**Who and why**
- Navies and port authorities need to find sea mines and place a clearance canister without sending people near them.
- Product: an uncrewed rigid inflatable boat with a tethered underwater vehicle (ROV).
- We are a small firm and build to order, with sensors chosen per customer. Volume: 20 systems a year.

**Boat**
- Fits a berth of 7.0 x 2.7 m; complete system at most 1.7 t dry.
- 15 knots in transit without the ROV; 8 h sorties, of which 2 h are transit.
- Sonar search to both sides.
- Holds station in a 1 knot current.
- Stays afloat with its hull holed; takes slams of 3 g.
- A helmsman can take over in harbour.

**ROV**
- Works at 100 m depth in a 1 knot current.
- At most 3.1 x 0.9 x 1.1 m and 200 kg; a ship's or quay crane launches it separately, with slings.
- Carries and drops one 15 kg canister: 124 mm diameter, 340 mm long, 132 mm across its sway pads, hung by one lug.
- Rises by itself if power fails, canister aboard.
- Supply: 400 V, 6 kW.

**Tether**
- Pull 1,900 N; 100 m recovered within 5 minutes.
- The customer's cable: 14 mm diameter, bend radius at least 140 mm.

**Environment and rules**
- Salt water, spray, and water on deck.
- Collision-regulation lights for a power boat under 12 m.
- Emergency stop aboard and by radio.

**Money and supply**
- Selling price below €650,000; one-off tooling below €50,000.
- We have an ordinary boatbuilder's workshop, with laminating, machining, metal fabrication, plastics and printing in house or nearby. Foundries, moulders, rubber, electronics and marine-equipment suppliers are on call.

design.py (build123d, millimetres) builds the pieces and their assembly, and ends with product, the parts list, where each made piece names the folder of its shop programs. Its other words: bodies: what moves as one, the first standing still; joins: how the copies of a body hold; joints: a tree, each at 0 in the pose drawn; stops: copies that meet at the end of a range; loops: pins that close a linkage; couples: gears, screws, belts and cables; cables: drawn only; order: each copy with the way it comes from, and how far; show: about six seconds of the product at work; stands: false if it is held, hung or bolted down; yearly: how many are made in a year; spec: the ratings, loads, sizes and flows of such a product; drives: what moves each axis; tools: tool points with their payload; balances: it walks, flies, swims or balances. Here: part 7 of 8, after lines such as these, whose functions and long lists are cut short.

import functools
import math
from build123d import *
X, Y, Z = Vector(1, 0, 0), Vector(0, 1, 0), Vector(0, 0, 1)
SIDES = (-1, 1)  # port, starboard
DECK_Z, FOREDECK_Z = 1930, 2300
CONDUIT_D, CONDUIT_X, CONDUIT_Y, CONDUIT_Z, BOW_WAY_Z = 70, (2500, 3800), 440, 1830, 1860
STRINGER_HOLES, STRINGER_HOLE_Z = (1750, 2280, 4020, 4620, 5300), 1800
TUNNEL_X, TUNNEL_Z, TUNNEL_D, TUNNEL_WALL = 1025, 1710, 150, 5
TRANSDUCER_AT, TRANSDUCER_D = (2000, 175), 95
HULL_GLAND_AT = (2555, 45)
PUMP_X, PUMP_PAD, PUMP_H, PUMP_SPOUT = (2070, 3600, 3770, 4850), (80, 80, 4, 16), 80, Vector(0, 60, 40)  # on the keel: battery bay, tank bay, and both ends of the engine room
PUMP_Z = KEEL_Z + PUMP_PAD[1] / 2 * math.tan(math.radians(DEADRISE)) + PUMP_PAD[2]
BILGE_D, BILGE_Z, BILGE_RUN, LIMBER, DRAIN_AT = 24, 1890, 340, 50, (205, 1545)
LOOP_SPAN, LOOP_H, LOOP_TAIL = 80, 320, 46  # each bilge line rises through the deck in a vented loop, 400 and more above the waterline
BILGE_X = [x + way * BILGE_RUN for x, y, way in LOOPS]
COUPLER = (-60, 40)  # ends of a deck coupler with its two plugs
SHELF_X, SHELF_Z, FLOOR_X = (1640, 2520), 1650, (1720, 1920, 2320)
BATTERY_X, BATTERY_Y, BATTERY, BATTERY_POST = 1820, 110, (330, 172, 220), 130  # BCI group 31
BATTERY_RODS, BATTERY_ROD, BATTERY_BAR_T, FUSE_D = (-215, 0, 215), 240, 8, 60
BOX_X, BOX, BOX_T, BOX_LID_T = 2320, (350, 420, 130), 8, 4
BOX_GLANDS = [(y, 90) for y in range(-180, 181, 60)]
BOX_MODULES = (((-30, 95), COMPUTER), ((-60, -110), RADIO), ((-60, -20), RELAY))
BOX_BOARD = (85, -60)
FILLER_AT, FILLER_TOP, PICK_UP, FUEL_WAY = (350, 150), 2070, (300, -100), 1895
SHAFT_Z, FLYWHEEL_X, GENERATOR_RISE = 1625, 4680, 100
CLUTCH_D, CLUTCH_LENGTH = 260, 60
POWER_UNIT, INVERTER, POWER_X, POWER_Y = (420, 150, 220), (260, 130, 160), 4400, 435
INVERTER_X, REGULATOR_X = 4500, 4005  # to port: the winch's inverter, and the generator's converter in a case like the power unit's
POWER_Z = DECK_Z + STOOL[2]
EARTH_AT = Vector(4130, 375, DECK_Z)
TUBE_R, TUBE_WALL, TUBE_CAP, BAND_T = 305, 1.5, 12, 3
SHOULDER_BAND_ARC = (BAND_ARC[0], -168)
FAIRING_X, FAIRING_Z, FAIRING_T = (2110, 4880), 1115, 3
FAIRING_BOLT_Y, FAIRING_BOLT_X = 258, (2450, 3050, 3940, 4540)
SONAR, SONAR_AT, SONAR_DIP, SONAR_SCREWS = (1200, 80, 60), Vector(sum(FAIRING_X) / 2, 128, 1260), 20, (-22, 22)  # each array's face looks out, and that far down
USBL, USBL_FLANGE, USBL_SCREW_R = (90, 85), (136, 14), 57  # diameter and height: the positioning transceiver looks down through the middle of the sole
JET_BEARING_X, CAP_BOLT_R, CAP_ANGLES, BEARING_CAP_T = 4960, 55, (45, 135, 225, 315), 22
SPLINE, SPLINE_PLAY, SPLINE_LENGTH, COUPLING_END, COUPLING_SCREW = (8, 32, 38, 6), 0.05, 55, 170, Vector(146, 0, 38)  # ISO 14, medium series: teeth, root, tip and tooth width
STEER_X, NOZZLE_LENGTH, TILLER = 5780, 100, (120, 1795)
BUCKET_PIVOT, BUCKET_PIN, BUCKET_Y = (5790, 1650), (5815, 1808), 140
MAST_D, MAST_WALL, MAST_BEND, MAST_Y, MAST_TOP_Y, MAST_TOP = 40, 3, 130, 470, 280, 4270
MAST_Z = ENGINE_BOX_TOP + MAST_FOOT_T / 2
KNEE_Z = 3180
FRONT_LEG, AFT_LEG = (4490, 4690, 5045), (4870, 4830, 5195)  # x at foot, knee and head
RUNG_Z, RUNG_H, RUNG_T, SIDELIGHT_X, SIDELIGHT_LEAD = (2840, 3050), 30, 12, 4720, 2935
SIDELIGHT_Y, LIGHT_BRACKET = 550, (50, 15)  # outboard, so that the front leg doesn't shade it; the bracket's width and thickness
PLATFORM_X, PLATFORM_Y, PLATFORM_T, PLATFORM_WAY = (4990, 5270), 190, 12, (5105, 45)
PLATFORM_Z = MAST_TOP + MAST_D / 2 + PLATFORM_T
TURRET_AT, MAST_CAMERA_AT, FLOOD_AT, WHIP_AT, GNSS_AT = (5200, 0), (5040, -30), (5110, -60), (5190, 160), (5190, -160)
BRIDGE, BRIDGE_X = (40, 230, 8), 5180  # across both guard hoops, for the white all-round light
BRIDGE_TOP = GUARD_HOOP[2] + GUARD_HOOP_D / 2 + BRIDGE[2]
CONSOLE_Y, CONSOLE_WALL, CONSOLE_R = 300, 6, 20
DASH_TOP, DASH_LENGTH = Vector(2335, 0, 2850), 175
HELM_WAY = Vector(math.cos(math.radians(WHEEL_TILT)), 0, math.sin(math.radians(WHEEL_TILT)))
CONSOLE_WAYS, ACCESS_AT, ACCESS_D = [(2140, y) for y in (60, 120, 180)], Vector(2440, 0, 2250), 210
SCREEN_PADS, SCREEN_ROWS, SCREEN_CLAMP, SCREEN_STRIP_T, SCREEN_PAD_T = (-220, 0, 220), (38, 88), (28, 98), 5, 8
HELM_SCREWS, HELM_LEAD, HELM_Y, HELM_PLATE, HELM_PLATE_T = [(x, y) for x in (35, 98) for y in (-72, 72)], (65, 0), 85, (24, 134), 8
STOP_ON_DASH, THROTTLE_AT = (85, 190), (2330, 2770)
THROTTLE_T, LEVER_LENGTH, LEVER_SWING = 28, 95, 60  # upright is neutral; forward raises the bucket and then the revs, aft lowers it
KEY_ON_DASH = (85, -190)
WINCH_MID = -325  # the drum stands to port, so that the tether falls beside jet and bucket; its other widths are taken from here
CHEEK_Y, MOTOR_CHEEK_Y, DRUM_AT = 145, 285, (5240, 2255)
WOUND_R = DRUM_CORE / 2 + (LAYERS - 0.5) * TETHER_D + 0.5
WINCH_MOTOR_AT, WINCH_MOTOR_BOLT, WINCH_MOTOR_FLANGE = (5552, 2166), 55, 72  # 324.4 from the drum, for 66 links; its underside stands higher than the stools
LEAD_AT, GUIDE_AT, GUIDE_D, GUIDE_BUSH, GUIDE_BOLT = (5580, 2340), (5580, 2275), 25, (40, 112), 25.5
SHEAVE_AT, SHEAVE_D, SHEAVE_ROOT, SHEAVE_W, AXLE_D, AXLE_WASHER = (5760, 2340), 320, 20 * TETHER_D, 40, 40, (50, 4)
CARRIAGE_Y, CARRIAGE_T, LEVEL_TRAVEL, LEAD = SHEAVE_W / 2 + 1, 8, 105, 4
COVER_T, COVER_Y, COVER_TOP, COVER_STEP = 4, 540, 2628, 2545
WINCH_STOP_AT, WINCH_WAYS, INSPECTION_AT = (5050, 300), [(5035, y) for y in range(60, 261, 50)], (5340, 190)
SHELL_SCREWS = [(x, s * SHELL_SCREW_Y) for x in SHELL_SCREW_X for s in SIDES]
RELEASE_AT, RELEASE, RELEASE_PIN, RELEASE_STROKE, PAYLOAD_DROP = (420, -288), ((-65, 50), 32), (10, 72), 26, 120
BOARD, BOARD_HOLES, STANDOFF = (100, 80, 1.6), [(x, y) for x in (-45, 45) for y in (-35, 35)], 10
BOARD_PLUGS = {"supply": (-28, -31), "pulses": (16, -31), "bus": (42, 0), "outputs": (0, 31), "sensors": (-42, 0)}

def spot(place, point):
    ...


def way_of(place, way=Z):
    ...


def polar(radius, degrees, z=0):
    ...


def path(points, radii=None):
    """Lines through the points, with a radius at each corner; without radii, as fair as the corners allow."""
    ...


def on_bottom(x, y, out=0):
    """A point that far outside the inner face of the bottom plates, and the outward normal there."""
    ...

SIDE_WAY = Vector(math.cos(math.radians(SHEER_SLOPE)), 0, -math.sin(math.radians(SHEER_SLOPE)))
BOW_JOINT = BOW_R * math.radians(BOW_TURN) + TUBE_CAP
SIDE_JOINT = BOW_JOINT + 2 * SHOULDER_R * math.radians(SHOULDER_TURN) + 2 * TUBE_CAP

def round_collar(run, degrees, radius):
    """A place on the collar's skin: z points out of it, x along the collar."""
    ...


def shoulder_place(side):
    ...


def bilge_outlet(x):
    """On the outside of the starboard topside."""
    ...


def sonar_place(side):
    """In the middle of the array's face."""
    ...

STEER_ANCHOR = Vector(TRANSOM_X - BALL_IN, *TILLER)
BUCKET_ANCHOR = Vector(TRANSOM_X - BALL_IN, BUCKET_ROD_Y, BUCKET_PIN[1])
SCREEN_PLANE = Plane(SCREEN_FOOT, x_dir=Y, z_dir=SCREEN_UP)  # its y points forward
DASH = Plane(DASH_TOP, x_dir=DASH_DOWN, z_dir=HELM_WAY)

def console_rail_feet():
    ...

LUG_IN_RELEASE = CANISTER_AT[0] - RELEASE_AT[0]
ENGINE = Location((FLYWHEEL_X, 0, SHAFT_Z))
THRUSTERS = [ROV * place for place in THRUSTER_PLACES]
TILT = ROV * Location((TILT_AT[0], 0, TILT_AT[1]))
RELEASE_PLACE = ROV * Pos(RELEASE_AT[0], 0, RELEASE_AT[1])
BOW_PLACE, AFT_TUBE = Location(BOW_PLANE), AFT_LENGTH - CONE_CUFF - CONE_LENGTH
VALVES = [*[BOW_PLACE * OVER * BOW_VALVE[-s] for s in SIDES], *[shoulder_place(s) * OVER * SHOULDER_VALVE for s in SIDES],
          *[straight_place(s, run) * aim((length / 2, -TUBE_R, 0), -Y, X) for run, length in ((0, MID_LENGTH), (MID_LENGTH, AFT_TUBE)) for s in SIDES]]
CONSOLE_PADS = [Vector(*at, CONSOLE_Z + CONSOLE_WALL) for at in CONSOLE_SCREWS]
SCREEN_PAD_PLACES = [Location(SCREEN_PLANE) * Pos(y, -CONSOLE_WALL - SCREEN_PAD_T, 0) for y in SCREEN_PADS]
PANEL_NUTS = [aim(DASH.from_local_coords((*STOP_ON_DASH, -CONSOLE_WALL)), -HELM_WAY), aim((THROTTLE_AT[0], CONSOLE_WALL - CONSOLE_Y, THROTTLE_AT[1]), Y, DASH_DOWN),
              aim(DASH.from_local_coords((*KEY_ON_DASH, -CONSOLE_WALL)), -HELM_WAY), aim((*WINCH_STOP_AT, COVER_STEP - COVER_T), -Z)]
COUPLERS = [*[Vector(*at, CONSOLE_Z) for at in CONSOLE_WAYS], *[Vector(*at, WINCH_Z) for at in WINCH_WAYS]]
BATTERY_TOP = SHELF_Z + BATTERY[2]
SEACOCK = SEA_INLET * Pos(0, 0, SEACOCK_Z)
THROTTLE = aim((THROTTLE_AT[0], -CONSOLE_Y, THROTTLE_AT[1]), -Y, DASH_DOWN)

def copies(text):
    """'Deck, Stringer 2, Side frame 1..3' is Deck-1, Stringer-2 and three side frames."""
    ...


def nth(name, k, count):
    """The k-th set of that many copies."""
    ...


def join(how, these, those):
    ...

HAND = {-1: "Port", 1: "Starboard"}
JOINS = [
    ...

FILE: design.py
    *join("weld", "Transom", "Jet intake, Deck, Exhaust outlet, Drain plug 1..2, Backing pad 19..22"),
    *join("weld", "Starboard topside", "Bilge outlet 1..4"),
    *join("weld", "Deck", "Backing pad 9..14, Coaming side 1..2, Coaming end 1..2, Earth boss, Stool 1..3"),
    *join("weld", "Coaming side 1..2", "Coaming end 1..2"),
    *join("weld", "Foredeck", "Bow bulkhead"),
    *join("weld", "Keel fairing 1..2", "Fairing frame 1..2, Fairing sole 1..2"),
    *join("weld", "Keel fairing 1", "Keel fairing 2, Fairing wall 1, Fairing wall 3, Fairing wing 1, Fairing wing 3"),
    *join("weld", "Keel fairing 2", "Fairing wall 2, Fairing wall 4, Fairing wing 2, Fairing wing 4"),
    *[pair for k in range(1, 5) for pair in join("weld", f"Fairing wall {k}", f"Fairing wing {k}, Fairing sole {(k + 1) // 2}")],
    *[pair for k in (1, 3) for pair in join("weld", f"Fairing wall {k}", f"Fairing wall {k + 1}")],
    *[pair for k in (1, 2) for pair in join("glue", f"Keel fairing {k}", f"Sonar pane {k}")],  # elastic polyurethane adhesive, on primed faces
    *join("weld", "Tank body", "Tank end 1..2, Tank baffle"),
    *join("weld", "Tank top", "Tank body, Tank end 1..2, Fuel filler, Fuel pick-up"),
    *join("weld", "Engine box", "Engine box end 1..2, Mast doubler 1..2"),
    *join("weld", "Front mast hoop, Aft mast hoop", "Mast foot 1..2, Low rung 1..2, High rung 1..2, Mast platform"),
    *join("weld", "Mast platform, Light bridge", "Turret guard 1..2"),
    *join("weld", "Winch base", "Port cheek, Starboard cheek, Motor cheek"),
    *join("weld", "Motor cheek", "Jack block"),
    *join("weld", "Drum flange 1..2", "Drum core, Drum shaft"),
    *join("weld", "Winch cover", "Port cover side, Starboard cover side, Stern pole, Pole knee"),

    *join("weld", "Stern pole", "Pole cap, Pole knee"),
    *join("weld", "Pole step", "Stern pole, Winch cover, Port cover side, Starboard cover side"),
    *join("weld", "Upper waist plate, Lower waist plate", "Port waist band, Starboard waist band, Nose plate, Tail spider"),
    *join("weld", "Upper gusset 1..2", "Upper waist plate, Nose plate, Sonar shelf"),
    *join("weld", "Lower gusset 1..2", "Lower waist plate, Nose plate"),
    *join("weld", "Upper waist plate, Lower waist plate", "Keel post 1..4"),
    *join("weld", "Keel plate 1..2", "Keel block 1..2, Chin block"),
    *join("weld", "Nose guard", "Chin bar 1..2"),
    *join("glue", "Port bow chamber", "Starboard bow chamber"),
    *join("glue", "Port bow underside", "Starboard bow underside"),
    *join("glue", "Bow carrier", "Bow rubbing band"),
    *[pair for k, hand in enumerate(HAND.values(), 1) for pair in [
        *join("glue", f"{hand} bow chamber", f"Bow tape {k}, Shoulder chamber {k}, Bow rubbing band, Air valve {k}, Bow fairlead"),
        *join("glue", f"{hand} bow underside", f"Bow tape {k}, Shoulder underside {k}, Bow rubbing band"),
        *join("glue", f"Shoulder chamber {k}, Shoulder underside {k}", f"Shoulder tape {k}, Collar baffle {k}, {hand} shoulder band"),
        *join("glue", f"Shoulder chamber {k}", f"{hand} fore tread, Cleat pad {k}, Air valve {2 + k}"),
        *join("glue", f"Mid chamber {k}", f"Collar baffle {k}, Collar baffle {2 + k}, {hand} side band, {hand} aft tread, Air valve {4 + k}"),
        *join("glue", f"Aft chamber {k}", f"Collar baffle {2 + k}, Cone tape {k}, {hand} side band, {hand} aft tread, Air valve {6 + k}"),
        *join("glue", f"Stern cone {k}", f"Cone tape {k}, {hand} side band"),
        *join("glue", f"{hand} aft tread", nth("Grab handle", k, 4)),
        *join("weld", f"{hand} topside", f"Bow carrier, Shoulder carrier {k}, Side carrier {k}"),
        *join("weld", f"Shoulder carrier {k}", f"Bow carrier, Side carrier {k}, Foredeck, Bow bulkhead"),
        *join("weld", f"Side carrier {k}", "Transom"),
        *join("glue", f"Shoulder carrier {k}", f"{hand} shoulder band"),
        *join("glue", f"Side carrier {k}", f"{hand} side band"),
        *join("glue", f"{hand} skirt", f"Deck, Mid chamber {k}, Aft chamber {k}"),  # two-part polychloroprene adhesive; the metal under it is abraded and primed
        *join("weld", f"Engine bed {k}", nth("Bed knee", k, 2)),
        *join("weld", nth("Lifting block", k, 2), f"{hand} waist band, Lower waist plate, Upper waist plate"),
        *join("weld", f"{hand} bottom plate", f"{hand} tunnel bezel"),
        *join("weld", f"{hand} upper rail side", f"{hand} upper spray rail, {hand} bottom plate"),
        *join("weld", f"{hand} lower rail side", f"{hand} lower spray rail, {hand} bottom plate"),
        *join("weld", f"{hand} bow rail side", f"{hand} bow spray rail, {hand} bottom plate"),
        *join("weld", f"{hand} bow spray rail", f"{hand} bottom plate"),
        *join("weld", f"Stringer {k}", "Fore floor, Middle floor, Aft floor"),
        *join("weld", f"Grab rail {k}", f"Rail bar {k}"),
        *join("weld", f"Low rung {k}", f"Light bracket {k}"),
        *join("weld", f"Side frame {k}, Side frame {k + 2}, Side frame {k + 4}", f"Stringer {k}, {hand} topside, Deck"),
        *join("glue", f"Upper well {k}, Lower well {k}", f"Tunnel duct {2 + k}"),  # toughened epoxy, on abraded faces
        *join("press", ("Blind cap", "End cap")[k - 1], f"Cap seal {k}")]],  # the O-ring is stretched into its groove
    *[pair for name in ("Bow hatch", "Battery hatch", "Console hatch", "Tank hatch", "Winch base") for pair in join("glue", name, f"{name} seal")],
    *[pair for k, wall in enumerate(("Bow bulkhead", "Engine bulkhead", "Engine box", "Engine box", "Upper shell", "Sonar shelf"), 1) for pair in join("glue", wall, f"Small grommet {k}")],
    *[pair for k, wall in enumerate(("Tank hatch", "Mast platform"), 1) for pair in join("glue", wall, f"Large grommet {k}")],
    *join("glue", "Engine box", "Engine lid"),
    *join("glue", "Conduit", "Conduit grommet 1..2"),
    *[pair for k in range(1, 5) for pair in join("glue", f"Pump pad {k}", f"Bilge pump {k}")],
    *join("glue", "Battery frame", "Battery liner 1..2"),
    *join("clamp", "Battery 2", "Fuse block"),
    *join("press", "Jet intake", "Jet face seal, Back lip seal, Jet bearing outer ring"),
    *join("press", "Jet bearing cap", "Front lip seal"),
    *join("press", "Jet shaft", "Jet bearing inner ring"),
    *join("clamp", "Lead screw", "Lead screw collar"),
    *join("press", "Port cheek", "Lead screw bush 1..2"),
    *join("glue", "Guide bar", "Long stop, Short stop"),
    *join("glue", "Upper shell", "Upper port nacelle, Upper starboard nacelle"),  # toughened epoxy, on abraded faces
    *join("glue", "Lower shell", "Lower port nacelle, Lower starboard nacelle"),  # toughened epoxy, on abraded faces
    *join("glue", "Upper shell", "Shell flange 1"),  # solvent cement, ABS on ABS
    *join("glue", "Lower shell", "Shell flange 2"),  # solvent cement, ABS on ABS
    *join("glue", "Sonar hood", "Hood floor"),  # solvent cement, ABS on ABS
    *join("glue", "Dome", "Dome flange"),  # solvent cement, acrylic on acrylic
    *join("glue", "Upper waist plate", "Float 1..2"),
    *join("glue", "Lower waist plate", "Belly float 1..2"),
    *join("glue", "Electronics tray", "Motor driver 1..8, Gap pad 1..2"),
    *join("press", "Camera yoke", "Tilt bush"),
    *[pair for k in range(1, 9) for pair in [
        *join("press", f"Motor base {k}", nth("Thruster bush", k, 2)),
        *join("glue", f"Motor base {k}", f"Thruster stator {k}, {nth('Thrust washer', k, 2)}"),
        *join("press", f"Thruster rotor {k}", f"Thruster shaft {k}")]],
]


# Order of assembly


def put(names, way=None, travel=0, **more):
    return {"put": [names] if names[0] == "@" else copies(names), **({"from": Vector(way).normalized(), "travel": travel} if way else {}), **more}


def group(name, steps, way=None, travel=0, **more):
    return [{"group": name, "steps": steps}, put("@" + name, way, travel, **more)]


def all_in(steps):
    return [name for step in steps for name in (all_in(step["steps"]) if "group" in step else step["put"]) if name[0] != "@"]


THRUSTER_NAMES = ["upper port", "upper starboard", "lower port", "lower starboard", "fore side", "aft side", "fore lift", "aft lift"]
PROPELLERS = ["Port propeller 1", "Starboard propeller 1", "Port propeller 2", "Starboard propeller 2", *[f"Tunnel propeller {k}" for k in range(1, 5)]]


def motor_steps(k):
    flow = way_of(THRUSTERS[k - 1])
    return group(f"motor {k}", [
        put(f"Motor base {k}"), put(f"Thruster bush {2 * k - 1}", -flow, 20), put(f"Thruster bush {2 * k}", flow, 20), put(f"Thruster stator {k}", flow, 45),
        put(f"Thrust washer {2 * k - 1}", -flow, 10), put(f"Thrust washer {2 * k}", flow, 10),
        *group(f"rotor {k}", [put(f"Thruster rotor {k}"), put(f"Thruster shaft {k}", flow, 80)], flow, 75),
        put(f"Thrust runner {k}", -flow, 10), put(f"Runner screw {k}", -flow, 20), put(PROPELLERS[k - 1], flow, 50), put(nth("Propeller screw", k, 2), flow, 45)], flow, 200)


def tunnel_steps(k):
    flow, wells = way_of(THRUSTERS[k + 3]), [put(f"Upper well {k - 2}", Z, 30)] if k > 2 else []
    return [*group(f"tunnel thruster {k}", [put(f"Tunnel duct {k}"), *motor_steps(k + 4), put(nth("Tunnel motor screw", k, 3), -flow, 30)], -flow, 450), put(nth("Duct screw", k, 3), -flow, 30), *wells]


def by_hatch(name, at, way):
    """It goes into the console through the access opening; way frees it from its seat."""
    return put(name, path=[way, ACCESS_AT - X * 120 - at - way, X * 400])


def sealed(name, *more):
    return [put(name), put(f"{name} seal", -Z, 10), *more]


def board_steps(k):
    return [put(nth("Board pillar", k, 4), Z, 150), put(f"Control board {k}", Z, 150), put(nth("Board screw", k, 4), Z, 150)]


NORMAL = {s: on_bottom(FAIRING_BOLT_X[1], s * FAIRING_BOLT_Y)[1] for s in SIDES}
STEM = on_bottom(TRANSDUCER_AT[0], -TRANSDUCER_AT[1])[1]
OVER_NOSE = [X * -240, Z * 700]  # the bearing is driven home by a sleeve on both its rings, after the jet and before the engine
HULL_STEPS = [
    put("Port bottom plate"), put("Starboard bottom plate", Y, 300), put("Port topside", -Y, 300), put("Starboard topside", Y, 300), put("Jet intake", X, 800), put("Transom", X, 100),
    put("Bow tunnel", Y, 900), put("Backing pad 1..8", Z, 1000), put("Sea inlet", -NORMAL[1], 1000), put("Bow bulkhead", Z, 1000), put("Stringer 1..2", Z, 1000), put("Tank bulkhead, Engine bulkhead", Z, 1000), put("Side frame 1..2", Z, 1000),
    put("Conduit", path=[X * 1250, Z * 700]), put("Side frame 3..6", Z, 1000), put("Bed knee 1..4, Fore floor, Middle floor, Aft floor, Pump pad 1..4, Backing pad 19..22", Z, 1000),
    put("Battery shelf, Tank bed 1..2, Engine bed 1..2", Z, 1000), put("Battery frame", Z, 1000),
    *group("deck", [put("Deck"), put("Backing pad 9..14", -Z, 20), put("Coaming side 1..2, Earth boss, Stool 1..3", Z, 20), put("Coaming end 1..2", Z, 160)], Z, 600), put("Foredeck", X, 300),
    put("Shoulder carrier 1..2", Z, 200), put("Bow carrier, Side carrier 1..2", Z, 200),
    put("Exhaust outlet, Drain plug 1..2", X, 80), *[put(f"Bilge outlet {k}", way_of(bilge_outlet(x)), 80) for k, x in enumerate(BILGE_X, 1)],
    *[put(names, Y * s, 900) for s, hand in HAND.items() for names in (f"{hand} tunnel bezel", *[f"{hand} upper {part}, {hand} lower {part}, {hand} bow {part}" for part in ("rail side", "spray rail")])],
    put("Inlet scoop", NORMAL[1], 100), put("Vented loop 1..4, Battery vent 1..2", Z, 400)]
COLLAR_STEPS = [
    put("Port bow underside"), put("Starboard bow underside", Y, 100), *[put(name, -way_of(BOW_PLACE), 400) for name in ("Bow tape 1..2", "Port bow chamber", "Starboard bow chamber")],
    put("Shoulder underside 1..2", X, 100), *[put(f"{name} {k}", -way_of(shoulder_place(s)), 400) for name in ("Shoulder tape", "Shoulder chamber") for k, s in enumerate(SIDES, 1)],
    *[put(names, SIDE_WAY, 200) for names in ("Collar baffle 1..2", "Mid chamber 1..2", "Collar baffle 3..4", "Aft chamber 1..2", "Cone tape 1..2", "Stern cone 1..2")],
    *[put(f"Air valve {k}", way_of(place), 60) for k, place in enumerate(VALVES, 1)],
    put("Bow rubbing band", (-0.5, 0, -1), 700), *[put(f"{hand} shoulder band", way_of(round_collar(s * (BOW_JOINT + SIDE_JOINT) / 2, sum(SHOULDER_BAND_ARC) / 2, TUBE_R)), 500) for s, hand in HAND.items()],
    *[put(f"{hand} side band", (0, 0.36 * s, -1), 500) for s, hand in HAND.items()],
    *[put(f"{hand} skirt", (0, -3 * s, -1), 200) for s, hand in HAND.items()],
    put("Port fore tread, Starboard fore tread, Port aft tread, Starboard aft tread, Bow fairlead", Z, 100), put("Grab handle 1..8", Z, 100), put("Cleat pad 1, Cleat 1", Z, 100), put("Cleat pad 2, Cleat 2", Z, 100)]
CONSOLE_STEPS = [
    *sealed("Console hatch", put("Deck coupler 1..3", Z, 80)), put("Console", Z, 60), *[by_hatch(f"Backing pad {k}", at, Z * 20) for k, at in enumerate(CONSOLE_PADS, 15)], put("Console screw 1..4", -Z, 40),
    *[by_hatch(f"Screen pad {k}", spot(place, (0, 0, sum(SCREEN_ROWS) / 2)), SCREEN_PLANE.y_dir * -30) for k, place in enumerate(SCREEN_PAD_PLACES, 1)],
    put("Windscreen", SCREEN_PLANE.y_dir, 120), put("Screen strip", SCREEN_PLANE.y_dir, 20), put("Screen screw 1..6", SCREEN_PLANE.y_dir, 30),
    by_hatch("Helm plate", DASH.from_local_coords((sum(HELM_PLATE) / 2, 0, -10)), HELM_WAY * -60), put("Helm, Steering wheel", HELM_WAY, 30), *[put(f"Helm screw {k}, Helm screw {k + 2}", path=[HELM_WAY * 40, Y * 400 * s]) for k, s in enumerate(SIDES, 1)],
    put("Stop button 1, Key switch", HELM_WAY, 60), put("Throttle, Throttle lever", -Y, 40), *[by_hatch(f"Panel nut {k}", place.position, way_of(place) * 60) for k, place in enumerate(PANEL_NUTS[:3], 1)],
    put("Console rail 1..2", -X, 20), *[by_hatch(f"Console rail {name} {k}", at, X * 40) for k, at in enumerate(console_rail_feet(), 1) for name in ("washer", "screw")],
    put("Access hatch 1", X, 30), put("Access screw 1..6", X, 30)]
WINCH_STEPS = [
    put("Winch base"), put("Port cheek, Starboard cheek, Motor cheek", Z, 50), put("Jack block", Y, 30), put("Winch base seal", -Z, 10), put("Deck coupler 4..8, Access hatch 2", Z, 80), put("Inspection screw 1..6", Z, 30),
    put("Winch motor, Winch motor shaft", Y, 100), *[put(f"Winch motor {name} 1..3", path=[Y * -100, Z * 500]) for name in ("washer", "screw")],
    *group("jack screw", [put("Jack screw"), put("Jack nut", X, 50)], path=[X * -40, Y * 100, Z * 400]), put("Small sprocket", -Y, 60), put("Set screw 3", -X, 30), put("Set screw 4", Z, 40),
    put("Bearing screw 1..2", Y, 60), put("Bearing screw 3..4", -Y, 60),
    *group("drum", [put("Drum core"), put("Drum flange 1", -Y, 20), put("Drum flange 2", Y, 20), put("Drum shaft", Y, 520)], Z, 500),
    *[step for k, s in enumerate(SIDES, 1) for step in (put(f"Drum bearing {k}, Drum bearing insert {k}", Y * s, 160), put(nth("Bearing nut", k, 2), Y * s, 40))],
    put("Set screw 1..2", Z, 30), put("Drum key", Z, 30), put("Chain wheel", Y, 100), put("Set screw 5", -X, 30), put("Set screw 6", Z, 40), put("Chain", in_place="opened"),
    put("Slip ring, Slip ring rotor", Y, 80), put("Slip ring set screw", -X, 30), put("Slip ring screw", Y, 50),
    *group("level wind", [put("Carriage plate 2"), put("Lead nut, Guide bush", Y, 70), put("Nut screw 1..4", Y, 60), put("Sheave, Carriage spacer 1..4, Bell mouth", -Y, 50), put("Carriage plate 1", -Y, 100),
                          put("Carriage screw 1..6", -Y, 80), put("Carriage nut 1..6", Y, 30), put("Guide bar", Y, 350), put("Long stop", Y, 110), put("Short stop", -Y, 40)], Z, 400),
    put("Sheave axle", Y, 480), put("Axle washer 1", -Y, 10), put("Axle washer 2", Y, 10), put("Guide screw 1..2", -Y, 40), put("Guide screw 3..4", Y, 40),
    put("Lead screw bush 1", path=[Y * 20, Z * 300]), put("Lead screw bush 2", -Y, 20), put("Lead screw", Y, 480), put("Lead screw collar", -Y, 20),
    put("Level wind motor, Level wind motor shaft", Y, 50), put("Level motor screw 1..4", Y, 30), put("Lead set screw", Z, 80)]
HOUSING_STEPS = [
    put("End cap"), put("Cap seal 2", -X, 30), put("Wet connector 1..16, Tether penetrator, Depth sensor", X, 40),
    *group("tray", [put("Electronics tray"), put("Vehicle computer, Motor driver 1..4", Z, 20), put("Motor driver 5..8", -Z, 20), put("Module screw 9..10", Z, 20), *board_steps(2),
                    *group("heat sink", [put("Heat saddle"), put("Converter", Z, 20), put("Module screw 7..8, Saddle post 1..4", Z, 60)], -Z, 20), put("Saddle screw 1..4", Z, 30),
                    put("Gap pad 1", -Y, 10), put("Gap pad 2", Y, 10)], -X, 30),
    put("Tray screw 1..2", -X, 25), put("Pressure tube", -X, 600), *group("front cap", [put("Blind cap"), put("Cap seal 1", X, 30)], -X, 40),
    put("Tie rod 1..4", X, 650), put("Housing foot 1", -X, 40), put("Housing foot 2", X, 40), put("Tie nut 1..4", -X, 40), put("Tie nut 5..8", X, 40)]
ROV_STEPS = [
    put("Lower waist plate"), put("Port waist band, Starboard waist band", Z, 20), put("Lifting block 1..4", Z, 80), put("Upper waist plate", Z, 20), put("Nose plate", -X, 20), put("Tail spider", X, 20),
    put("Upper gusset 1..2", Z, 320), put("Sonar shelf", Z, 20), put("Lower gusset 1..2, Keel post 1..4", -Z, 330), put("Small grommet 6", path=[Z * -20, X * 200, Z * 200]),
    *[step for k in range(1, 5) for step in (put(f"Stern duct {k}", X, 120), *motor_steps(k), put(nth("Stern motor screw", k, 3), -X, 40))],
    put("Tether grip, Bend restrictor", X, 130), put("Grip nut", path=[X * -160, Z * 300]), *tunnel_steps(3), *tunnel_steps(4), put("Lower well 1..2", -Z, 60),
    *group("pressure housing", HOUSING_STEPS, Z, 300), put("Foot screw 1..4", Z, 300), put("Float 1..2", Z, 300), put("Belly float 1..2", -Z, 300),
    put("Camera yoke", -X, 20), put("Yoke screw 1..4", -X, 160), put("Tilt bush", -Y, 20),
    *group("cradle", [put("Camera cradle"), put("Pin insert", -Y, 30), put("Cradle insert 1..2", Z, 40)], -X, 100), put("Tilt pin", -Y, 40), put("Tilt drive, Tilt drive shaft", Y, 60), put("Tilt drive screw 1..2", Y, 100),
    put("Nose camera", -X, 120), put("Cradle screw 1..2", Z, 60),
    *group("dome", [put("Dome flange"), put("Dome", -X, 20), put("Dome ring", -X, 250)], -X, 200), put("Dome screw 1..7", -X, 40), put("Lamp 1..4", -X, 140), put("Lamp screw 1..4", -X, 30),
    *group("upper shell", [put("Shell flange 1"), put("Upper shell", Z, 20), put("Small grommet 5", Z, 20), put("Transponder head", Z, 30), put("Head nut", -Z, 320), put("Upper port nacelle", (0, -1, 1), 200), put("Upper starboard nacelle", (0, 1, 1), 200)], Z, 350), put(nth("Shell screw", 1, len(SHELL_SCREWS)), Z, 30),
    *group("lower shell", [put("Shell flange 2"), put("Lower shell", -Z, 20), put("Lower port nacelle", (0, -1, -1), 200), put("Lower starboard nacelle", (0, 1, -1), 200)], -Z, 350), put(nth("Shell screw", 2, len(SHELL_SCREWS)), -Z, 30),
    *group("hood", [put("Hood floor"), put("Sonar hood", Z, 20), put("Forward sonar", -X, 200)], Z, 100), put("Hood screw 1..2", path=[Z * -24, Y * 600]),
    put("Hood screw 3..4", path=[Z * -24, X * 90, Y * 600]),
    *group("keel", [put("Keel plate 1"), put("Keel block 1..2", Y, 20), put("Keel plate 2", Y, 20), put("Chin block", -X, 20), *tunnel_steps(1), *tunnel_steps(2)], -Z, 200), put("Post screw 1..4", -Z, 200),
    *group("trim weight", [put("Trim bar"), put("Trim clamp 1..2", X, 400), put("Trim screw 1..2", -Z, 30)], -Z, 200),
    put("Payload release, Release pin", -Z, 200), put("Doppler log, Transponder", -Z, 200), put("Keel shim 1..8", -Z, 200), put("Keel screw 1..8", -Y, 30), put("Keel screw 9..16", Y, 30),
    put("Payload canister", -Z, 200, aside={"Release pin-1": X * RELEASE_STROKE}),
    *group("guard", [put("Nose guard"), put("Chin bar 1..2", -Z, 20)], -X, 650),
    *[step for k, s in enumerate(SIDES, 1) for step in (put(f"{nth('Lashing lug', k, 2)}, {nth('Anode', k, 2)}, Short anode {k}", Y * s, 20),
                                                        put(f"{nth('Guard screw', k, 2)}, {nth('Lug screw', k, 2)}, {nth('Anode screw', k, 6)}", Y * s, 40), put(nth("Eye bolt", k, 2), Y * s, 40))]]
ORDER = [
    *group("hull", HULL_STEPS),
    put("Bow thruster pod, Bow propeller", -Y, 500), put("Pod screw 1..2", Z, 600),
    put("Keel transducer", STEM, 60), put("Transducer nut", path=[STEM * -45, (100, -117, 50), Z * 600]),
    put("Hull gland", NORMAL[1], 40), put("Gland nut", path=[NORMAL[1] * -20, Z * 250, X * -100, Z * 400]), put("Earth nut", Z, 30),
    *[put(f"Bilge pump {k}", path=[Z * 250, X * shift, Z * 500]) for k, shift in enumerate((60, -100, 60, -30), 1)],
    *[put(f"Conduit grommet {k}", path=[X * 220 * s, Z * -30, Y * -220, Z * 400]) for k, s in enumerate(SIDES, 1)],
    put("Hull anode 1..2, Scupper flap 1..2", X, 30), put("Hull anode screw 1..4, Flap screw 1..4", X, 50),
    put("Small grommet 1", path=[X * -200, Z * 700]), put("Small grommet 2", path=[X * 150, Z * 300]),
    *group("fairing", [put("Keel fairing 1"), put("Keel fairing 2", Y, 20), put("Fairing sole 1..2", -Z, 20), put("Fairing frame 1..2", Z, 450),
                       *[put(f"Fairing {name} {k}, Fairing {name} {k + 2}", Z, 450) for name in ("wall", "wing") for k in (1, 2)],
                       *[put(f"Sonar pane {k}", path=[Y * -20 * s, Z * 450]) for k, s in enumerate(SIDES, 1)], put("Positioning transceiver", Z, 450), put("Transceiver screw 1..4", -Z, 30), put("Sonar array 1..2", Z, 450),
                       *[put(nth("Array screw", k, 4), X * s, 30) for k, s in enumerate(SIDES, 1)]], -Z, 150),
    put("Fairing screw 1..4", NORMAL[-1], 40), put("Fairing screw 5..8", NORMAL[1], 40),
    *[put(name, path=[X * -220, Z * 700]) for name in ("Jet face seal", "Back lip seal")], put("Grease nipple", path=[Z * 30, X * 50, Z * 400]), put("Seacock", path=[NORMAL[1] * -30, X * -120, Z * 600]),
    put("Stator bowl, Jet shaft, Impeller, Steering nozzle, Reverse bucket", X, 1000), put("Bowl screw 1..2", path=[X * 40, Z * 200, X * 400]), put("Bowl screw 3..4", path=[X * 40, Z * -300]),
    put("Jet bearing outer ring, Jet bearing inner ring", path=OVER_NOSE), put("Jet shaft nut", path=OVER_NOSE),
    *group("bearing cap", [put("Jet bearing cap"), put("Front lip seal", -X, 20)], path=OVER_NOSE), put("Cap screw 1..4", path=OVER_NOSE),
    *group("engine", [put("Engine, Flywheel coupling"), put("Generator", -X, 60), put("Generator screw 1..4", -X, 160), put("Engine mount 1..4", -Z, 50), put("Mount nut 1..4", Z, 40)], path=[X * -(SPLINE_LENGTH + 2), Z * 700]), put("Mount screw 1..8", Z, 500), put("Coupling screw", Z, 900),
    *[put(", ".join(f"{name} {k}" for name in ("Cylinder", "Cylinder rod", "Rod seal", "Ball socket", "Ball seal", "Socket gasket")), path=[X * -235, Z * 400]) for k in (1, 2)],
    put("Socket screw 1..8", X, 25), put("Rod pin 1", Z, 400), put("Rod pin 2", -Y, 900),
    put("Bowl anode 1", -Y, 20), put("Jet anode screw 1..2", -Y, 30), put("Bowl anode 2, Bucket anode", Y, 20), put("Jet anode screw 3..6", Y, 30),
    *group("tank", [put("Tank body"), put("Tank end 1", -X, 20), put("Tank end 2", X, 20), put("Tank baffle", Z, 300), put("Tank top", Z, 20), put("Fuel filler, Fuel pick-up", Z, 300)], Z, 400), put("Tank screw 1..4", Z, 100),
    put("Battery liner 1..2", Z, 350), put("Battery 1..2", Z, 350), put("Battery rod 1..3", Z, 350), put("Battery bar", Z, 100), put("Battery nut 1..3, Fuse block", Z, 100),
    *group("control box", [put("Control box"), put("Box gland 1..7", -X, 20), put("Box gland 8..14", X, 20),
                           put("Master computer, Radio, Safety relay", Z, 150), put("Module screw 1..6", Z, 150), *board_steps(1)], Z, 350),
    put("Box screw 1..4", Z, 350), put("Control box lid", Z, 200), put("Lid screw 1..4", Z, 200), put("Power unit, Winch inverter, Generator converter", Z, 300), put("Power screw 1..6", Z, 300),
    *group("console", CONSOLE_STEPS, Z, 500),
    *group("bow hatch", sealed("Bow hatch"), Z, 500), *group("battery hatch", sealed("Battery hatch"), Z, 500), *group("tank hatch", sealed("Tank hatch", put("Large grommet 1", Z, 20)), Z, 500),
    put("Hatch screw 1..26", Z, 400),
    *group("winch", WINCH_STEPS, Z, 500), put("Winch screw 1..6", Z, 600),
    *group("winch cover", [put("Winch cover"), put("Pole step", -Z, 650), put("Port cover side", -Y, 20), put("Starboard cover side", Y, 20), put("Stern pole", Z, 120), put("Pole knee", (1, 0, 1), 50), put("Pole cap", Z, 20),
                           *[step for k in (1, 2) for step in group(f"grab rail {k}", [put(f"Grab rail {k}"), put(f"Rail bar {k}", Y, 30)], Z, 20)],
                           put("Rail screw 1..4", -Z, 30), put("Stop button 2", Z, 60), put("Panel nut 4", -Z, 60)], Z, 650), put("Cover screw 1..4", Z, 30),
    *group("engine box", [put("Engine box"), put("Mast doubler 1..2", -Z, 700), put("Engine box end 1", -X, 20), put("Engine box end 2", X, 20), put("Small grommet 3..4", -Z, 700), put("Engine lid", Z, 30)], Z, 750),
    put("Engine box screw 1..6", Z, 30),
    *group("collar", COLLAR_STEPS, Z, 1500),
    *group("mast", [put("Mast foot 1..2"), put("Front mast hoop", (FRONT_LEG[1] - FRONT_LEG[0], 0, KNEE_Z - MAST_Z), 30), put("Aft mast hoop", Z, 30), put("Low rung 1, High rung 1", -Y, 50), put("Low rung 2, High rung 2", Y, 50), put("Light bracket 1", -Y, 50), put("Light bracket 2", Y, 50),
                    put("Mast platform", Z, 20), put("Turret guard 1..2", Z, 20), put("Light bridge", Z, 20), put("Large grommet 2, All-round light", Z, 20), put("Thermal camera", path=[Z * 15, X * 250]),
                    put("Mast camera, Whip antenna, Satellite antenna", Z, 200), put("Floodlight", -Z, 40), put("Sidelight 1, Port lens", Z, 16), put("Sidelight 2, Starboard lens", Z, 16)], Z, 100),
    put("Mast screw 1..6", Z, 45),
    *group("ROV", ROV_STEPS, -Y, 2000),
]

# Bodies and axes

MOVING_IN_ROV = {
    "camera": copies("Camera cradle, Pin insert, Cradle insert 1..2, Nose camera, Cradle screw 1..2, Tilt pin, Tilt drive shaft"),
    "release pin": copies("Release pin"),
    "payload": copies("Payload canister"),
    **{f"{name} propeller": copies(f"Thruster rotor {k}, Thruster shaft {k}, Thrust runner {k}, Runner screw {k}, {PROPELLERS[k - 1]}, {nth('Propeller screw', k, 2)}") for k, name in enumerate(THRUSTER_NAMES, 1)}}
BODIES = {
    "boat": [],
    "impeller": copies("Jet shaft, Impeller, Jet bearing inner ring, Jet shaft nut, Flywheel coupling, Coupling screw"),
    "nozzle": copies("Steering nozzle, Rod pin 1"),
    "bucket": copies("Reverse bucket, Rod pin 2, Bucket anode, Jet anode screw 5..6"),
    "steering cylinder": copies("Cylinder 1, Rod seal 1"), "steering rod": copies("Cylinder rod 1"),
    "bucket cylinder": copies("Cylinder 2, Rod seal 2"), "bucket rod": copies("Cylinder rod 2"),
    "bow propeller": copies("Bow propeller"),
    "wheel": copies("Steering wheel"),
    "throttle lever": copies("Throttle lever"),
    "drum": copies("Drum shaft, Drum core, Drum flange 1..2, Drum bearing insert 1..2, Set screw 1..2, Chain wheel, Drum key, Set screw 5..6, Slip ring rotor, Slip ring set screw"),
    "winch pinion": copies("Winch motor shaft, Small sprocket, Set screw 3..4"),
    "lead screw": copies("Lead screw, Level wind motor shaft, Lead set screw, Lead screw collar"),
    "carriage": copies("Carriage plate 1..2, Carriage spacer 1..4, Carriage screw 1..6, Carriage nut 1..6, Bell mouth, Guide bush, Lead nut, Nut screw 1..4"),
    "sheave": copies("Sheave"),
    "rov": [name for name in all_in(ROV_STEPS) if not any(name in moving for moving in MOVING_IN_ROV.values())],
    **MOVING_IN_ROV,
}


def joint(name, on, moves, at, axis, span=None, kind="hinge", **more):
    return {"name": name, "type": kind, "on": on, "moves": moves, "at": Vector(at), "axis": axis, **({"range": span} if span else {}), **more}


def drive(name, by, rated, peak, speed, brake=False):
    return {"joint": name, "by": copies(by), "rated": rated, "peak": peak, "speed": speed, "brake": brake}


def mid_winch(at):
    return Vector(at[0], WINCH_MID, at[1])


TETHER_LENGTH, DEAD_TURNS, TETHER_EXIT = 130000, 5000, mid_winch((6460, 760))  # five turns stay on the drum, and hold the end
PAY_OUT = math.radians(1) * WOUND_R  # mm a degree, on the top layer
JOINTS = [
    joint("jet", "boat", "impeller", (JET_BEARING_X, 0, SHAFT_Z), X),
    joint("steering", "boat", "nozzle", (STEER_X, 0, SHAFT_Z), Z, [-30, 30]),
    joint("steering swing", "boat", "steering cylinder", STEER_ANCHOR, Z),
    joint("steering stroke", "steering cylinder", "steering rod", STEER_ANCHOR, X, kind="slide"),
    joint("bucket", "boat", "bucket", (BUCKET_PIVOT[0], 0, BUCKET_PIVOT[1]), Y, [-30, 40]),
    joint("bucket swing", "boat", "bucket cylinder", BUCKET_ANCHOR, Y),
    joint("bucket stroke", "bucket cylinder", "bucket rod", BUCKET_ANCHOR, X, kind="slide"),
    joint("bow thruster", "boat", "bow propeller", (TUNNEL_X, 0, TUNNEL_Z), Y),
    joint("helm", "boat", "wheel", DASH_TOP, HELM_WAY, holds_by=copies("Helm, Steering wheel")),
    joint("throttle", "boat", "throttle lever", THROTTLE.position, -Y, [-LEVER_SWING, LEVER_SWING], holds_by=copies("Throttle, Throttle lever")),
    joint("drum", "boat", "drum", mid_winch(DRUM_AT), Y),
    joint("winch motor", "boat", "winch pinion", mid_winch(WINCH_MOTOR_AT), Y),
    joint("level wind", "boat", "carriage", mid_winch(LEAD_AT), Y, [-LEVEL_TRAVEL, LEVEL_TRAVEL], "slide"),
    joint("lead screw", "boat", "lead screw", mid_winch(LEAD_AT), Y),
    joint("sheave", "carriage", "sheave", mid_winch(SHEAVE_AT), Y),
    joint("tether", "boat", "rov", TETHER_EXIT, -Z, [0, TETHER_LENGTH - DEAD_TURNS], "cord"),
    joint("camera tilt", "rov", "camera", TILT.position, Y, [-90, 90]),
    joint("release", "rov", "release pin", RELEASE_PLACE.position, X, [0, RELEASE_STROKE], "slide"),
    joint("drop", "rov", "payload", spot(RELEASE_PLACE, X * LUG_IN_RELEASE), -Z, [0, PAYLOAD_DROP], "slide", after={"release": RELEASE_STROKE}, comes_out=True, holds_by=copies("Release pin, Payload canister")),
    *[joint(f"{name} thruster", "rov", f"{name} propeller", place.position, way_of(place)) for name, place in zip(THRUSTER_NAMES, THRUSTERS)],
]
DRIVES = [
    drive("jet", "Engine, Flywheel coupling", 300, 330, 21600),
    drive("steering", "Cylinder 1, Cylinder rod 1", 190, 225, 20, True),
    drive("bucket", "Cylinder 2, Cylinder rod 2", 260, 390, 18, True),
    drive("bow thruster", "Bow thruster pod, Bow propeller", 3.5, 5, 21000),
    drive("drum", "Winch motor, Winch motor shaft", 564, 880, 131, True),
    drive("level wind", "Level wind motor, Level wind motor shaft", 2660, 3570, 10),
    drive("camera tilt", "Tilt drive, Tilt drive shaft", 5, 8, 30, True),
    drive("release", "Payload release, Release pin", 300, 400, 10, True),
    *[drive(f"{name} thruster", f"Thruster stator {k}, Thruster rotor {k}", 4, 4.5, 3300 if k < 5 else 8000) for k, name in enumerate(THRUSTER_NAMES, 1)],
]

# Supply rails
#   400 V three-phase, 14 A: generator > its converter, which holds the voltage from 1000 to 3600 rpm > power unit (fuses) > winch inverter (4 A) > winch motor with its brake;
#     the encoder has a lead of its own. While the tether is live the governor keeps 1000 rpm or more; the jet then takes 2.4 kW, or nothing with its clutch open.
#     Generator and power unit are earthed to a boss on the deck; converter, inverter and winch motor by a core of their cables.
#   400 V DC, 15 A: power unit (contactor, insulation monitor, modem) > slip ring, two rings a pole > tether (17 V drop) > converter in the ROV.
#   24 V: two batteries in series > isolator (worked by the key on the dash) and fuses on the plus post > starter (300 A fuse), bow thruster (63 A, own driver; 80 A fuse),
#     the power unit's 60 A charger (80 A fuse) and the safety relay (40 A fuse).
#     Behind the relay's fuses: master computer, radio, control board, helm, throttle, echo sounder, sonar arrays, positioning transceiver, cameras and floodlight.
#     The control board sets the bow thruster's speed by a pulse, and reads the stop circuit on its sensor port, both by the relay's terminals.
#     Behind the relay's contactor, with CAN: engine control (which works the jet's clutch, 3 A, and shuts the seacock when the engine stops), both cylinders (5 A each, own drivers and brakes) and the level wind motor (5 A).
#     From the power unit's fuses: sidelights and all-round light. Ahead of the isolator, each on its own 5 A fuse: the key switch, and the four bilge pumps on their level switches.
#   48 V, 100 A: converter > eight drivers (25 A each) > thrusters (13 A each at most); the ROV's control board gives each its pulse.
#   24 V, 8 A: converter > vehicle computer (camera, sonar, log, transponder) and control board (5 A fuse: lamps, release, tilt drive, depth sensor).
# Stop circuit: console button, winch button and the radio's stop channel lie in series on the safety relay. It stops the engine, opens the
#   24 V and tether contactors, and takes the enable from bow thruster and inverter, which drops the winch brake. The unpowered ROV floats up.
# The inverter pays out only against the ROV's pull, so the tether stays taut on the drum. Console and winch unplug at their deck couplers.

SHEATH, RED, HIGH_VOLTS, EARTH, SIGNAL, HOSE = "black rubber", "#b8261c plastic", "#e8741c plastic", "#7aa82a plastic", "#8a8d92 plastic", "#2a2c30 rubber"


def cable(d, finish, points, body="boat", first=None, last=None, radius=None):
    """Straight runs, with bends of a little over three diameters. Its first and last points may lie on other bodies."""
    edges = path(points, radius or 3.1 * d)
    marks = [(edge @ 0, edge % 0) for edge in edges] + [(edges[-1] @ 1, edges[-1] % 1)]
    bodies = [first or body, *[body] * (len(marks) - 2), last or body]
    return {"d": d, "finish": finish, "through": [(on, at, way) for on, (at, way) in zip(bodies, marks)]}


def on_board(origin, plug):
    """A lead comes down into its plug."""
    at = Vector(origin) + Vector(*BOARD_PLUGS[plug], BOARD[2])
    return [at + Z * 38, at]


# In the boat

GLAND_Z, BOX_TOP, POST_Z = SHELF_Z + BOX_GLANDS[0][1], SHELF_Z + BOX_T, BATTERY_TOP + 13
IN_BOX = {name: Vector(BOX_X + x, y, BOX_TOP + size[2]) for name, ((x, y), size) in zip(("computer", "radio", "relay"), BOX_MODULES)}
BOAT_BOARD = Vector(BOX_X + BOX_BOARD[0], BOX_BOARD[1], BOX_TOP + STANDOFF)
MINUS, PLUS = (Vector(BATTERY_X + BATTERY_POST, s * BATTERY_Y, POST_Z) for s in SIDES)
LANE_Z = BOX_TOP + 108  # under the control box's lid


def from_box(end, k, module, dx, dy=0):
    """From the top of a module, out through a gland of the fore (-1) or aft (1) end, to where the lead can turn."""
    at, y = IN_BOX[module] + Vector(dx, dy, 0), BOX_GLANDS[k][0]
    return [at, (at.X, at.Y, LANE_Z), (BOX_X + end * 128, y, LANE_Z - 12), (BOX_X + end * 158, y, GLAND_Z), (BOX_X + end * 222, y, GLAND_Z)]


def rise(end, k, z):
    return [(BOX_X + end * 222, BOX_GLANDS[k][0], z)]


def conduit(lane):
    """Out through a stringer, aft past the tank, and back into the engine room."""
    off = polar(22, 45 * lane) if lane < 8 else polar(8, 90 * lane + 45)
    y, z = CONDUIT_Y + off.X, CONDUIT_Z + off.Y
    return [(STRINGER_HOLES[1] - off.X, 270, z), (STRINGER_HOLES[1] - off.X, y, z), (STRINGER_HOLES[2] + off.X, y, z), (STRINGER_HOLES[2] + off.X, 295 - off.Y, z)]


def aft_from_box(k, module, dx, dy, lane):
    return from_box(1, k, module, dx, dy) + rise(1, k, 1800 + 8 * k) + conduit(lane)


def from_post(post, way):
    return [post + Vector(way).normalized() * reach for reach in (FUSE_D / 2 if post == PLUS else 9, 70)]


def in_leg(side, dx, dy, z=None):
    """Up the front hoop: as far as z, or to the hole under its middle."""
    foot, knee, head = (Vector(x + dx, side * (y + dy), h) for x, y, h in zip(FRONT_LEG, (MAST_Y, MAST_Y, MAST_TOP_Y), (MAST_Z, KNEE_Z, MAST_TOP + dy)))
    along = lambda h: foot + (knee - foot) * ((h - MAST_Z) / (KNEE_Z - MAST_Z))
    if z:
        return [along(2420), along(z)]
    up, over = (head - knee).normalized(), Y * -side
    return [along(2420), knee, head - up * 62, head + over * 62, (head.X, dy, head.Z), (head.X, dy, MAST_TOP - 60)]


def onto_platform(dx, dy, z):
    x, y = PLATFORM_WAY[0] + dx, PLATFORM_WAY[1] + dy
    return [(x, y, MAST_TOP - 60), (x, y, PLATFORM_Z + z)]


def under(k, z):
    """Up from that height into a deck coupler's lower plug."""
    at = COUPLERS[k]
    return [(at.X, at.Y, z), at + Z * COUPLER[0]]


def over(k, z):
    at = COUPLERS[k]
    return [at + Z * COUPLER[1], (at.X, at.Y, z)]


def behind_dash(at, depth):
    return [DASH.from_local_coords((*at, -reach)) for reach in (depth + 50, depth)]


def to_bow(y, z, dx, dy):
    return [(1560, y, z), (1200, y, z), (TUNNEL_X + dx, dy, z + 10), (TUNNEL_X + dx, dy, TUNNEL_Z + TUNNEL_D / 2 - TUNNEL_WALL)]


def on_pump(k, dx, dy, z):
    """Down from that height onto a bilge pump."""
    return [(PUMP_X[k] + dx, dy, h) for h in (z, PUMP_Z + PUMP_H)]


def bilge_hoses(x, y, way):
    """From the pump up to its vented loop, and from there to the outlet."""
    spout, tail, down = PUMP_SPOUT + (x, 0, PUMP_Z), DECK_Z - LOOP_TAIL, x + way * LOOP_SPAN
    return [cable(BILGE_D, HOSE, [spout, spout + Y * 40, (x, y, on_bottom(x, y)[0].Z + BILGE_D), (x, y, tail)]),
            cable(BILGE_D, HOSE, [(down, y, tail), (down, y, tail - 125), *[spot(bilge_outlet(x + way * BILGE_RUN), Z * -reach) for reach in (125, 60)]])]


def on_cylinder(ball, back, z):
    return [(ball.X - back, ball.Y, h) for h in (z, ball.Z + 26)]


def through_hull(at, *reaches):
    return [on_bottom(*at, reach)[0] for reach in reaches]


def behind_array(side, x):
    return [spot(sonar_place(side), (x, 0, -SONAR[2] - reach)) for reach in (35, 0)]


POWER_FORE, POWER_AFT, POWER_TOP, INVERTER_AFT, INVERTER_TOP = POWER_X - POWER_UNIT[0] / 2, POWER_X + POWER_UNIT[0] / 2, POWER_Z + POWER_UNIT[2], INVERTER_X + INVERTER[0] / 2, POWER_Z + INVERTER[2]
TERMINAL_Z = WINCH_MOTOR_AT[1] + 85
BOAT_CABLES = [
    # batteries
    cable(12, RED, [(BATTERY_X - BATTERY_POST, s * (BATTERY_Y - 9), POST_Z) for s in SIDES]),
    cable(12, RED, [*from_post(PLUS, (1, 0.3, 0)), (2110, 225, 1850), *conduit(0), (4150, 290, 1785), (4330, 295, 1700), (4330, 190, 1670), (4390, 180, 1660)]),
    cable(12, SHEATH, [*from_post(MINUS, (1, 0.6, 0)), (2230, 20, 1830), *conduit(6), (4042, 200, 1808), (4042, 142, 1790)]),
    cable(7, RED, [*from_post(PLUS, (0.4, 1, 0)), *conduit(2), (4020, 273, 2180), (4100, 400, 2180), (POWER_FORE, 400, 2180)]),
    cable(7, SHEATH, [*from_post(MINUS, (0.2, 1, 0)), (2190, 20, 1895), *conduit(3), (4004, 279, 2200), (4100, 415, 2200), (POWER_FORE, 415, 2200)]),
    cable(5, SHEATH, [*from_box(-1, 2, "relay", -25, -12), *rise(-1, 2, 1850), *from_post(MINUS, (1, -0.5, 0))[::-1]]),
    cable(5, RED, [*from_box(-1, 3, "relay", -25, 12), *rise(-1, 3, 1850), *from_post(PLUS, (1, -0.8, 0))[::-1]]),
    # bow thruster
    cable(7, RED, [*from_post(PLUS, (-1, -1, 0)), (1860, 16, POST_Z), (1780, 16, POST_Z), *to_bow(5, 1857, 0, 4)]),
    cable(7, SHEATH, [*from_post(MINUS, (-1, 1, 0)), (1860, -16, POST_Z), (1780, -16, POST_Z), *to_bow(-5, 1857, 0, -4)]),
    cable(4, SIGNAL, [*from_box(-1, 1, "relay", -10, -23), *rise(-1, 1, 1900), (1860, 0, 1900), (1660, 0, 1900), *to_bow(0, 1867, -5.5, 0)]),

    # sounder; sonar arrays and positioning transceiver, with 24 V and Ethernet from one to the next
    cable(5, SHEATH, [*from_box(-1, 0, "computer", -20, -33), *rise(-1, 0, 1700), (2098, -275, 1690), (2098, -275, 1620), *through_hull((TRANSDUCER_AT[0], -TRANSDUCER_AT[1]), -95, -30)]),
    cable(6, SHEATH, [*from_box(-1, 6, "computer", -50, 33), *rise(-1, 6, 1700), (2098, 275, 1690), (2430, 275, 1690), (2430, 275, 1600), *through_hull(HULL_GLAND_AT, -80, 55),
                      (2800, 0, SONAR_AT.Z + 100), (2950, 0, SONAR_AT.Z + 100), *behind_array(1, -500)]),
    cable(6, SHEATH, [*behind_array(1, -450)[::-1], *behind_array(-1, -450)]),
    cable(6, SHEATH, [*behind_array(1, -100)[::-1], *[(SONAR_AT.X, 0, FAIRING_Z + FAIRING_T + USBL[1] + reach) for reach in (80, 0)]]),
    # console
    *[cable(d, finish, points) for d, finish, below, above in (
        (5, RED, [*from_box(-1, 4, "relay", -10, 23), *rise(-1, 4, 1820), *under(0, 1820)], [*over(0, 2350), *behind_dash(STOP_ON_DASH, 45)]),
        (6, SIGNAL, [*from_box(-1, 5, "computer", -50, 0), *rise(-1, 5, 1820), *under(1, 1820)], [*over(1, 2450), *behind_dash(HELM_LEAD, 0)]),
        (5, RED, [*from_post(PLUS, (1, -0.2, 0)), (2070, 180, 1830), *under(2, 1830)], [*over(2, 2250), *behind_dash(KEY_ON_DASH, 45)])) for points in (below, above)],
    cable(4, SIGNAL, [*behind_dash((HELM_LEAD[0], -5), 0)[::-1], *[(THROTTLE_AT[0], reach - CONSOLE_Y, THROTTLE_AT[1]) for reach in (90, 30)]]),
    # inside the control box
    cable(4, RED, [IN_BOX["relay"] + Vector(20, 23, 0), IN_BOX["relay"] + Vector(20, 23, 22), IN_BOX["computer"] + Vector(-10, -16, 42), IN_BOX["computer"] + Vector(-10, -16, 0)]),
    cable(4, RED, [IN_BOX["relay"] + Vector(20, -23, 0), IN_BOX["relay"] + Vector(20, -23, 22), IN_BOX["radio"] + Vector(20, 20, 62), IN_BOX["radio"] + Vector(20, 20, 0)]),
    cable(4, SIGNAL, [IN_BOX["radio"] + Vector(50, 0, -12), IN_BOX["radio"] + Vector(80, 0, -12), IN_BOX["computer"] + Vector(50, -85, -32), IN_BOX["computer"] + Vector(50, -50, -32)]),
    cable(4, RED, [IN_BOX["relay"] + Vector(45, -20, -15), *on_board(BOAT_BOARD, "supply")]),
    cable(3, SIGNAL, [IN_BOX["relay"] + Vector(45, 10, -15), *on_board(BOAT_BOARD, "outputs")]),
    cable(3, SIGNAL, [IN_BOX["relay"] + Vector(45, -28, -15), *on_board(BOAT_BOARD, "pulses")]),
    cable(3, SIGNAL, [IN_BOX["relay"] + Vector(45, -5, -15), *on_board(BOAT_BOARD, "sensors")]),
    cable(3, SIGNAL, [IN_BOX["computer"] + Vector(75, -25, -5), IN_BOX["computer"] + Vector(110, -25, -5), *on_board(BOAT_BOARD, "bus")]),
    # mast
    cable(5, SHEATH, [*aft_from_box(0, "radio", 30, -10, 4), (3998, 295, 2300), *in_leg(1, -5, -3), *onto_platform(0, 8, 30), (WHIP_AT[0] - 50, WHIP_AT[1], PLATFORM_Z + 30), (WHIP_AT[0] - 16, WHIP_AT[1], PLATFORM_Z + 30)]),
    cable(5, SHEATH, [*aft_from_box(5, "computer", 50, 16, 5), (4004, 311, 2280), *in_leg(1, 5, -3), *onto_platform(-6, -5, 14), (5130, -60, PLATFORM_Z + 14), (5130, GNSS_AT[1], PLATFORM_Z + 14), (GNSS_AT[0] - 13, GNSS_AT[1], PLATFORM_Z + 14)]),
    cable(6, SHEATH, [*aft_from_box(4, "computer", 50, -16, 8), (4020, 295, 2260), *in_leg(1, 0, 4), *onto_platform(6, -5, 30), (TURRET_AT[0] - 52, 15, PLATFORM_Z + 12)]),
    cable(4, SHEATH, [(TURRET_AT[0] - 53, -14, PLATFORM_Z + 8), (MAST_CAMERA_AT[0] + 22, MAST_CAMERA_AT[1], PLATFORM_Z + 8)]),
    cable(4, SHEATH, [(TURRET_AT[0] - 55, 0, PLATFORM_Z + 15), (PLATFORM_WAY[0] - 4, 10, PLATFORM_Z + 34), *onto_platform(-9, 6, 15)[::-1], (FLOOD_AT[0], FLOOD_AT[1] + 16, MAST_TOP - 30)]),
    *[cable(4, SHEATH, [(POWER_X - 60 + 12 * s, POWER_Y, POWER_TOP), (POWER_X - 60 + 12 * s, POWER_Y, 2390 + 10 * s), *in_leg(s, 0, 0, SIDELIGHT_LEAD), (SIDELIGHT_X, s * MAST_Y, SIDELIGHT_LEAD), (SIDELIGHT_X, s * (SIDELIGHT_Y - 52), SIDELIGHT_LEAD)]) for s in SIDES],
    cable(4, SHEATH, [(POWER_X - 90, POWER_Y, POWER_TOP), (POWER_X - 90, POWER_Y, 2370), *in_leg(-1, 6, -2), *onto_platform(8, 8, 110), *[(BRIDGE_X - reach, 0, BRIDGE_TOP + 6) for reach in (50, 17)]]),
    # engine room
    cable(12, HIGH_VOLTS, [(3890, -50, 1860), (3890, -280, 1860), (3890, -280, 2140), (3890, POWER_UNIT[1] / 2 - POWER_Y, 2140)]),
    cable(12, HIGH_VOLTS, [(3930, -POWER_Y, POWER_TOP), (3930, -POWER_Y, 2360), (3930, 460, 2360), (4050, 460, 2140), (POWER_FORE, 460, 2140)]),
    cable(5, SHEATH, [spot(ENGINE, at) for at in ((-90, 0, 225), (30, 0, 225), (30, 0, CLUTCH_D / 2 + 20))]),
    cable(5, SHEATH, [spot(ENGINE, (-90, 25, 255)), spot(ENGINE, (40, 25, 255)), spot(ENGINE, (110, 200, 255)), *[spot(SEACOCK, (-90, 0, z)) for z in (130, 72)]]),
    cable(6, SIGNAL, [*aft_from_box(6, "computer", 50, 33, 1), (4036, 279, 2230), (4100, 440, 2230), (POWER_FORE, 440, 2230)]),
    cable(5, RED, [*aft_from_box(2, "relay", 30, -12, 7), (4036, 311, 2250), (4100, 470, 2250), (POWER_FORE, 470, 2250)]),
    cable(6, SIGNAL, [*aft_from_box(3, "relay", 30, 12, 9), (4020, 200, 1870), (4020, 125, 1870)]),
    *[cable(d, finish, [(x, POWER_Y, POWER_TOP), (x, POWER_Y, 2350), (x, -POWER_Y, 2350), (x, -POWER_Y, INVERTER_TOP)]) for d, finish, x in ((10, HIGH_VOLTS, POWER_X + 40), (6, SIGNAL, POWER_X + 10))],
    cable(5, EARTH, [(3915, 50, 1875), (3915, 250, 1875), (3915, 250, 2105), (4010, EARTH_AT.Y, 2105), EARTH_AT + (-70, 0, 14), EARTH_AT + (-10, 0, 14)]),
    cable(5, EARTH, [EARTH_AT + (10, 0, 14), EARTH_AT + (30, 0, 14), (EARTH_AT.X + 30, EARTH_AT.Y, POWER_Z + 14), (POWER_FORE, EARTH_AT.Y, POWER_Z + 14)]),
    # steering gear and level wind: 2 x 1.5 mm2 and CAN, from one to the next
    cable(6.5, SHEATH, [*aft_from_box(1, "relay", 8, -28, 10), (4200, 300, 1880), (4700, 318, 1880), (5450, 318, 1880), *on_cylinder(STEER_ANCHOR, 60, 1890)], last="steering cylinder"),
    cable(6.5, SHEATH, [*on_cylinder(STEER_ANCHOR, 75, 1890)[::-1], *on_cylinder(BUCKET_ANCHOR, 60, 1900)], first="steering cylinder", last="bucket cylinder"),
    cable(6, SHEATH, [*on_cylinder(BUCKET_ANCHOR, 75, 1900)[::-1], (5480, -60, 1900), (5150, 0, 1860), (5100, 210, 1845), *under(6, 1845)], first="bucket cylinder"),
    cable(6, SHEATH, [*over(6, LEAD_AT[1]), (5450, 70, LEAD_AT[1]), (LEAD_AT[0] - 28, 70, LEAD_AT[1])]),
    # winch
    *[cable(d, finish, points) for k, d, finish, x, y, z in ((4, 10, HIGH_VOLTS, 4780, 180, 2160), (5, 6, SIGNAL, 4760, 210, 2140)) for points in (
        [(INVERTER_AFT, -POWER_Y, z), (4680, -POWER_Y, z), (x, -310, z), (x, -310, z - 410), (4900, 0, z - 410), *under(k, z - 370)],
        [*over(k, z - 30), (5150, y + 170, 2135), (5450, y + 170, TERMINAL_Z), (5460, y, TERMINAL_Z), (WINCH_MOTOR_AT[0] - 40, y, TERMINAL_Z)])],
    cable(12, HIGH_VOLTS, [(POWER_AFT, POWER_Y, 2160), (4720, POWER_Y, 2160), (4780, 295, 2160), (4780, 295, 1830), (4950, 60, 1830), *under(3, 1830)]),
    cable(12, HIGH_VOLTS, [*over(3, DRUM_AT[1]), (DRUM_AT[0] - 39, WINCH_WAYS[0][1], DRUM_AT[1])]),
    cable(5, RED, [(POWER_AFT, 470, 2200), (4750, 470, 2200), (4810, 300, 2200), (4810, 300, 1850), *under(7, 1850)]),
    cable(5, RED, [*over(7, 2380), (*WINCH_STOP_AT, 2440), (*WINCH_STOP_AT, COVER_STEP - 45)]),
    # bilge pumps, each from its own fuse
    cable(5, RED, [*from_post(PLUS, (0.4, -1, 0)), (2050, 14, POST_Z), *on_pump(0, -10, 14, 1700)]),
    cable(5, SHEATH, [*from_post(MINUS, (1, 0, 0)), (2050, -14, 1860), *on_pump(0, -10, -14, 1700)]),
    cable(5, SHEATH, [*from_post(PLUS, (1, 0.05, 0)), *conduit(11), (3950, 200, 1700), (3790, 200, 1700), *on_pump(2, 0, 12, 1620)]),
    cable(5, SHEATH, [*from_post(PLUS, (1, 0.7, 0)), *conduit(3.5), (3790, 250, 1835), *[(x, PICK_UP[1], FUEL_WAY - 10) for x in (3760, 3650)], *on_pump(1, 0, 0, 1700)]),
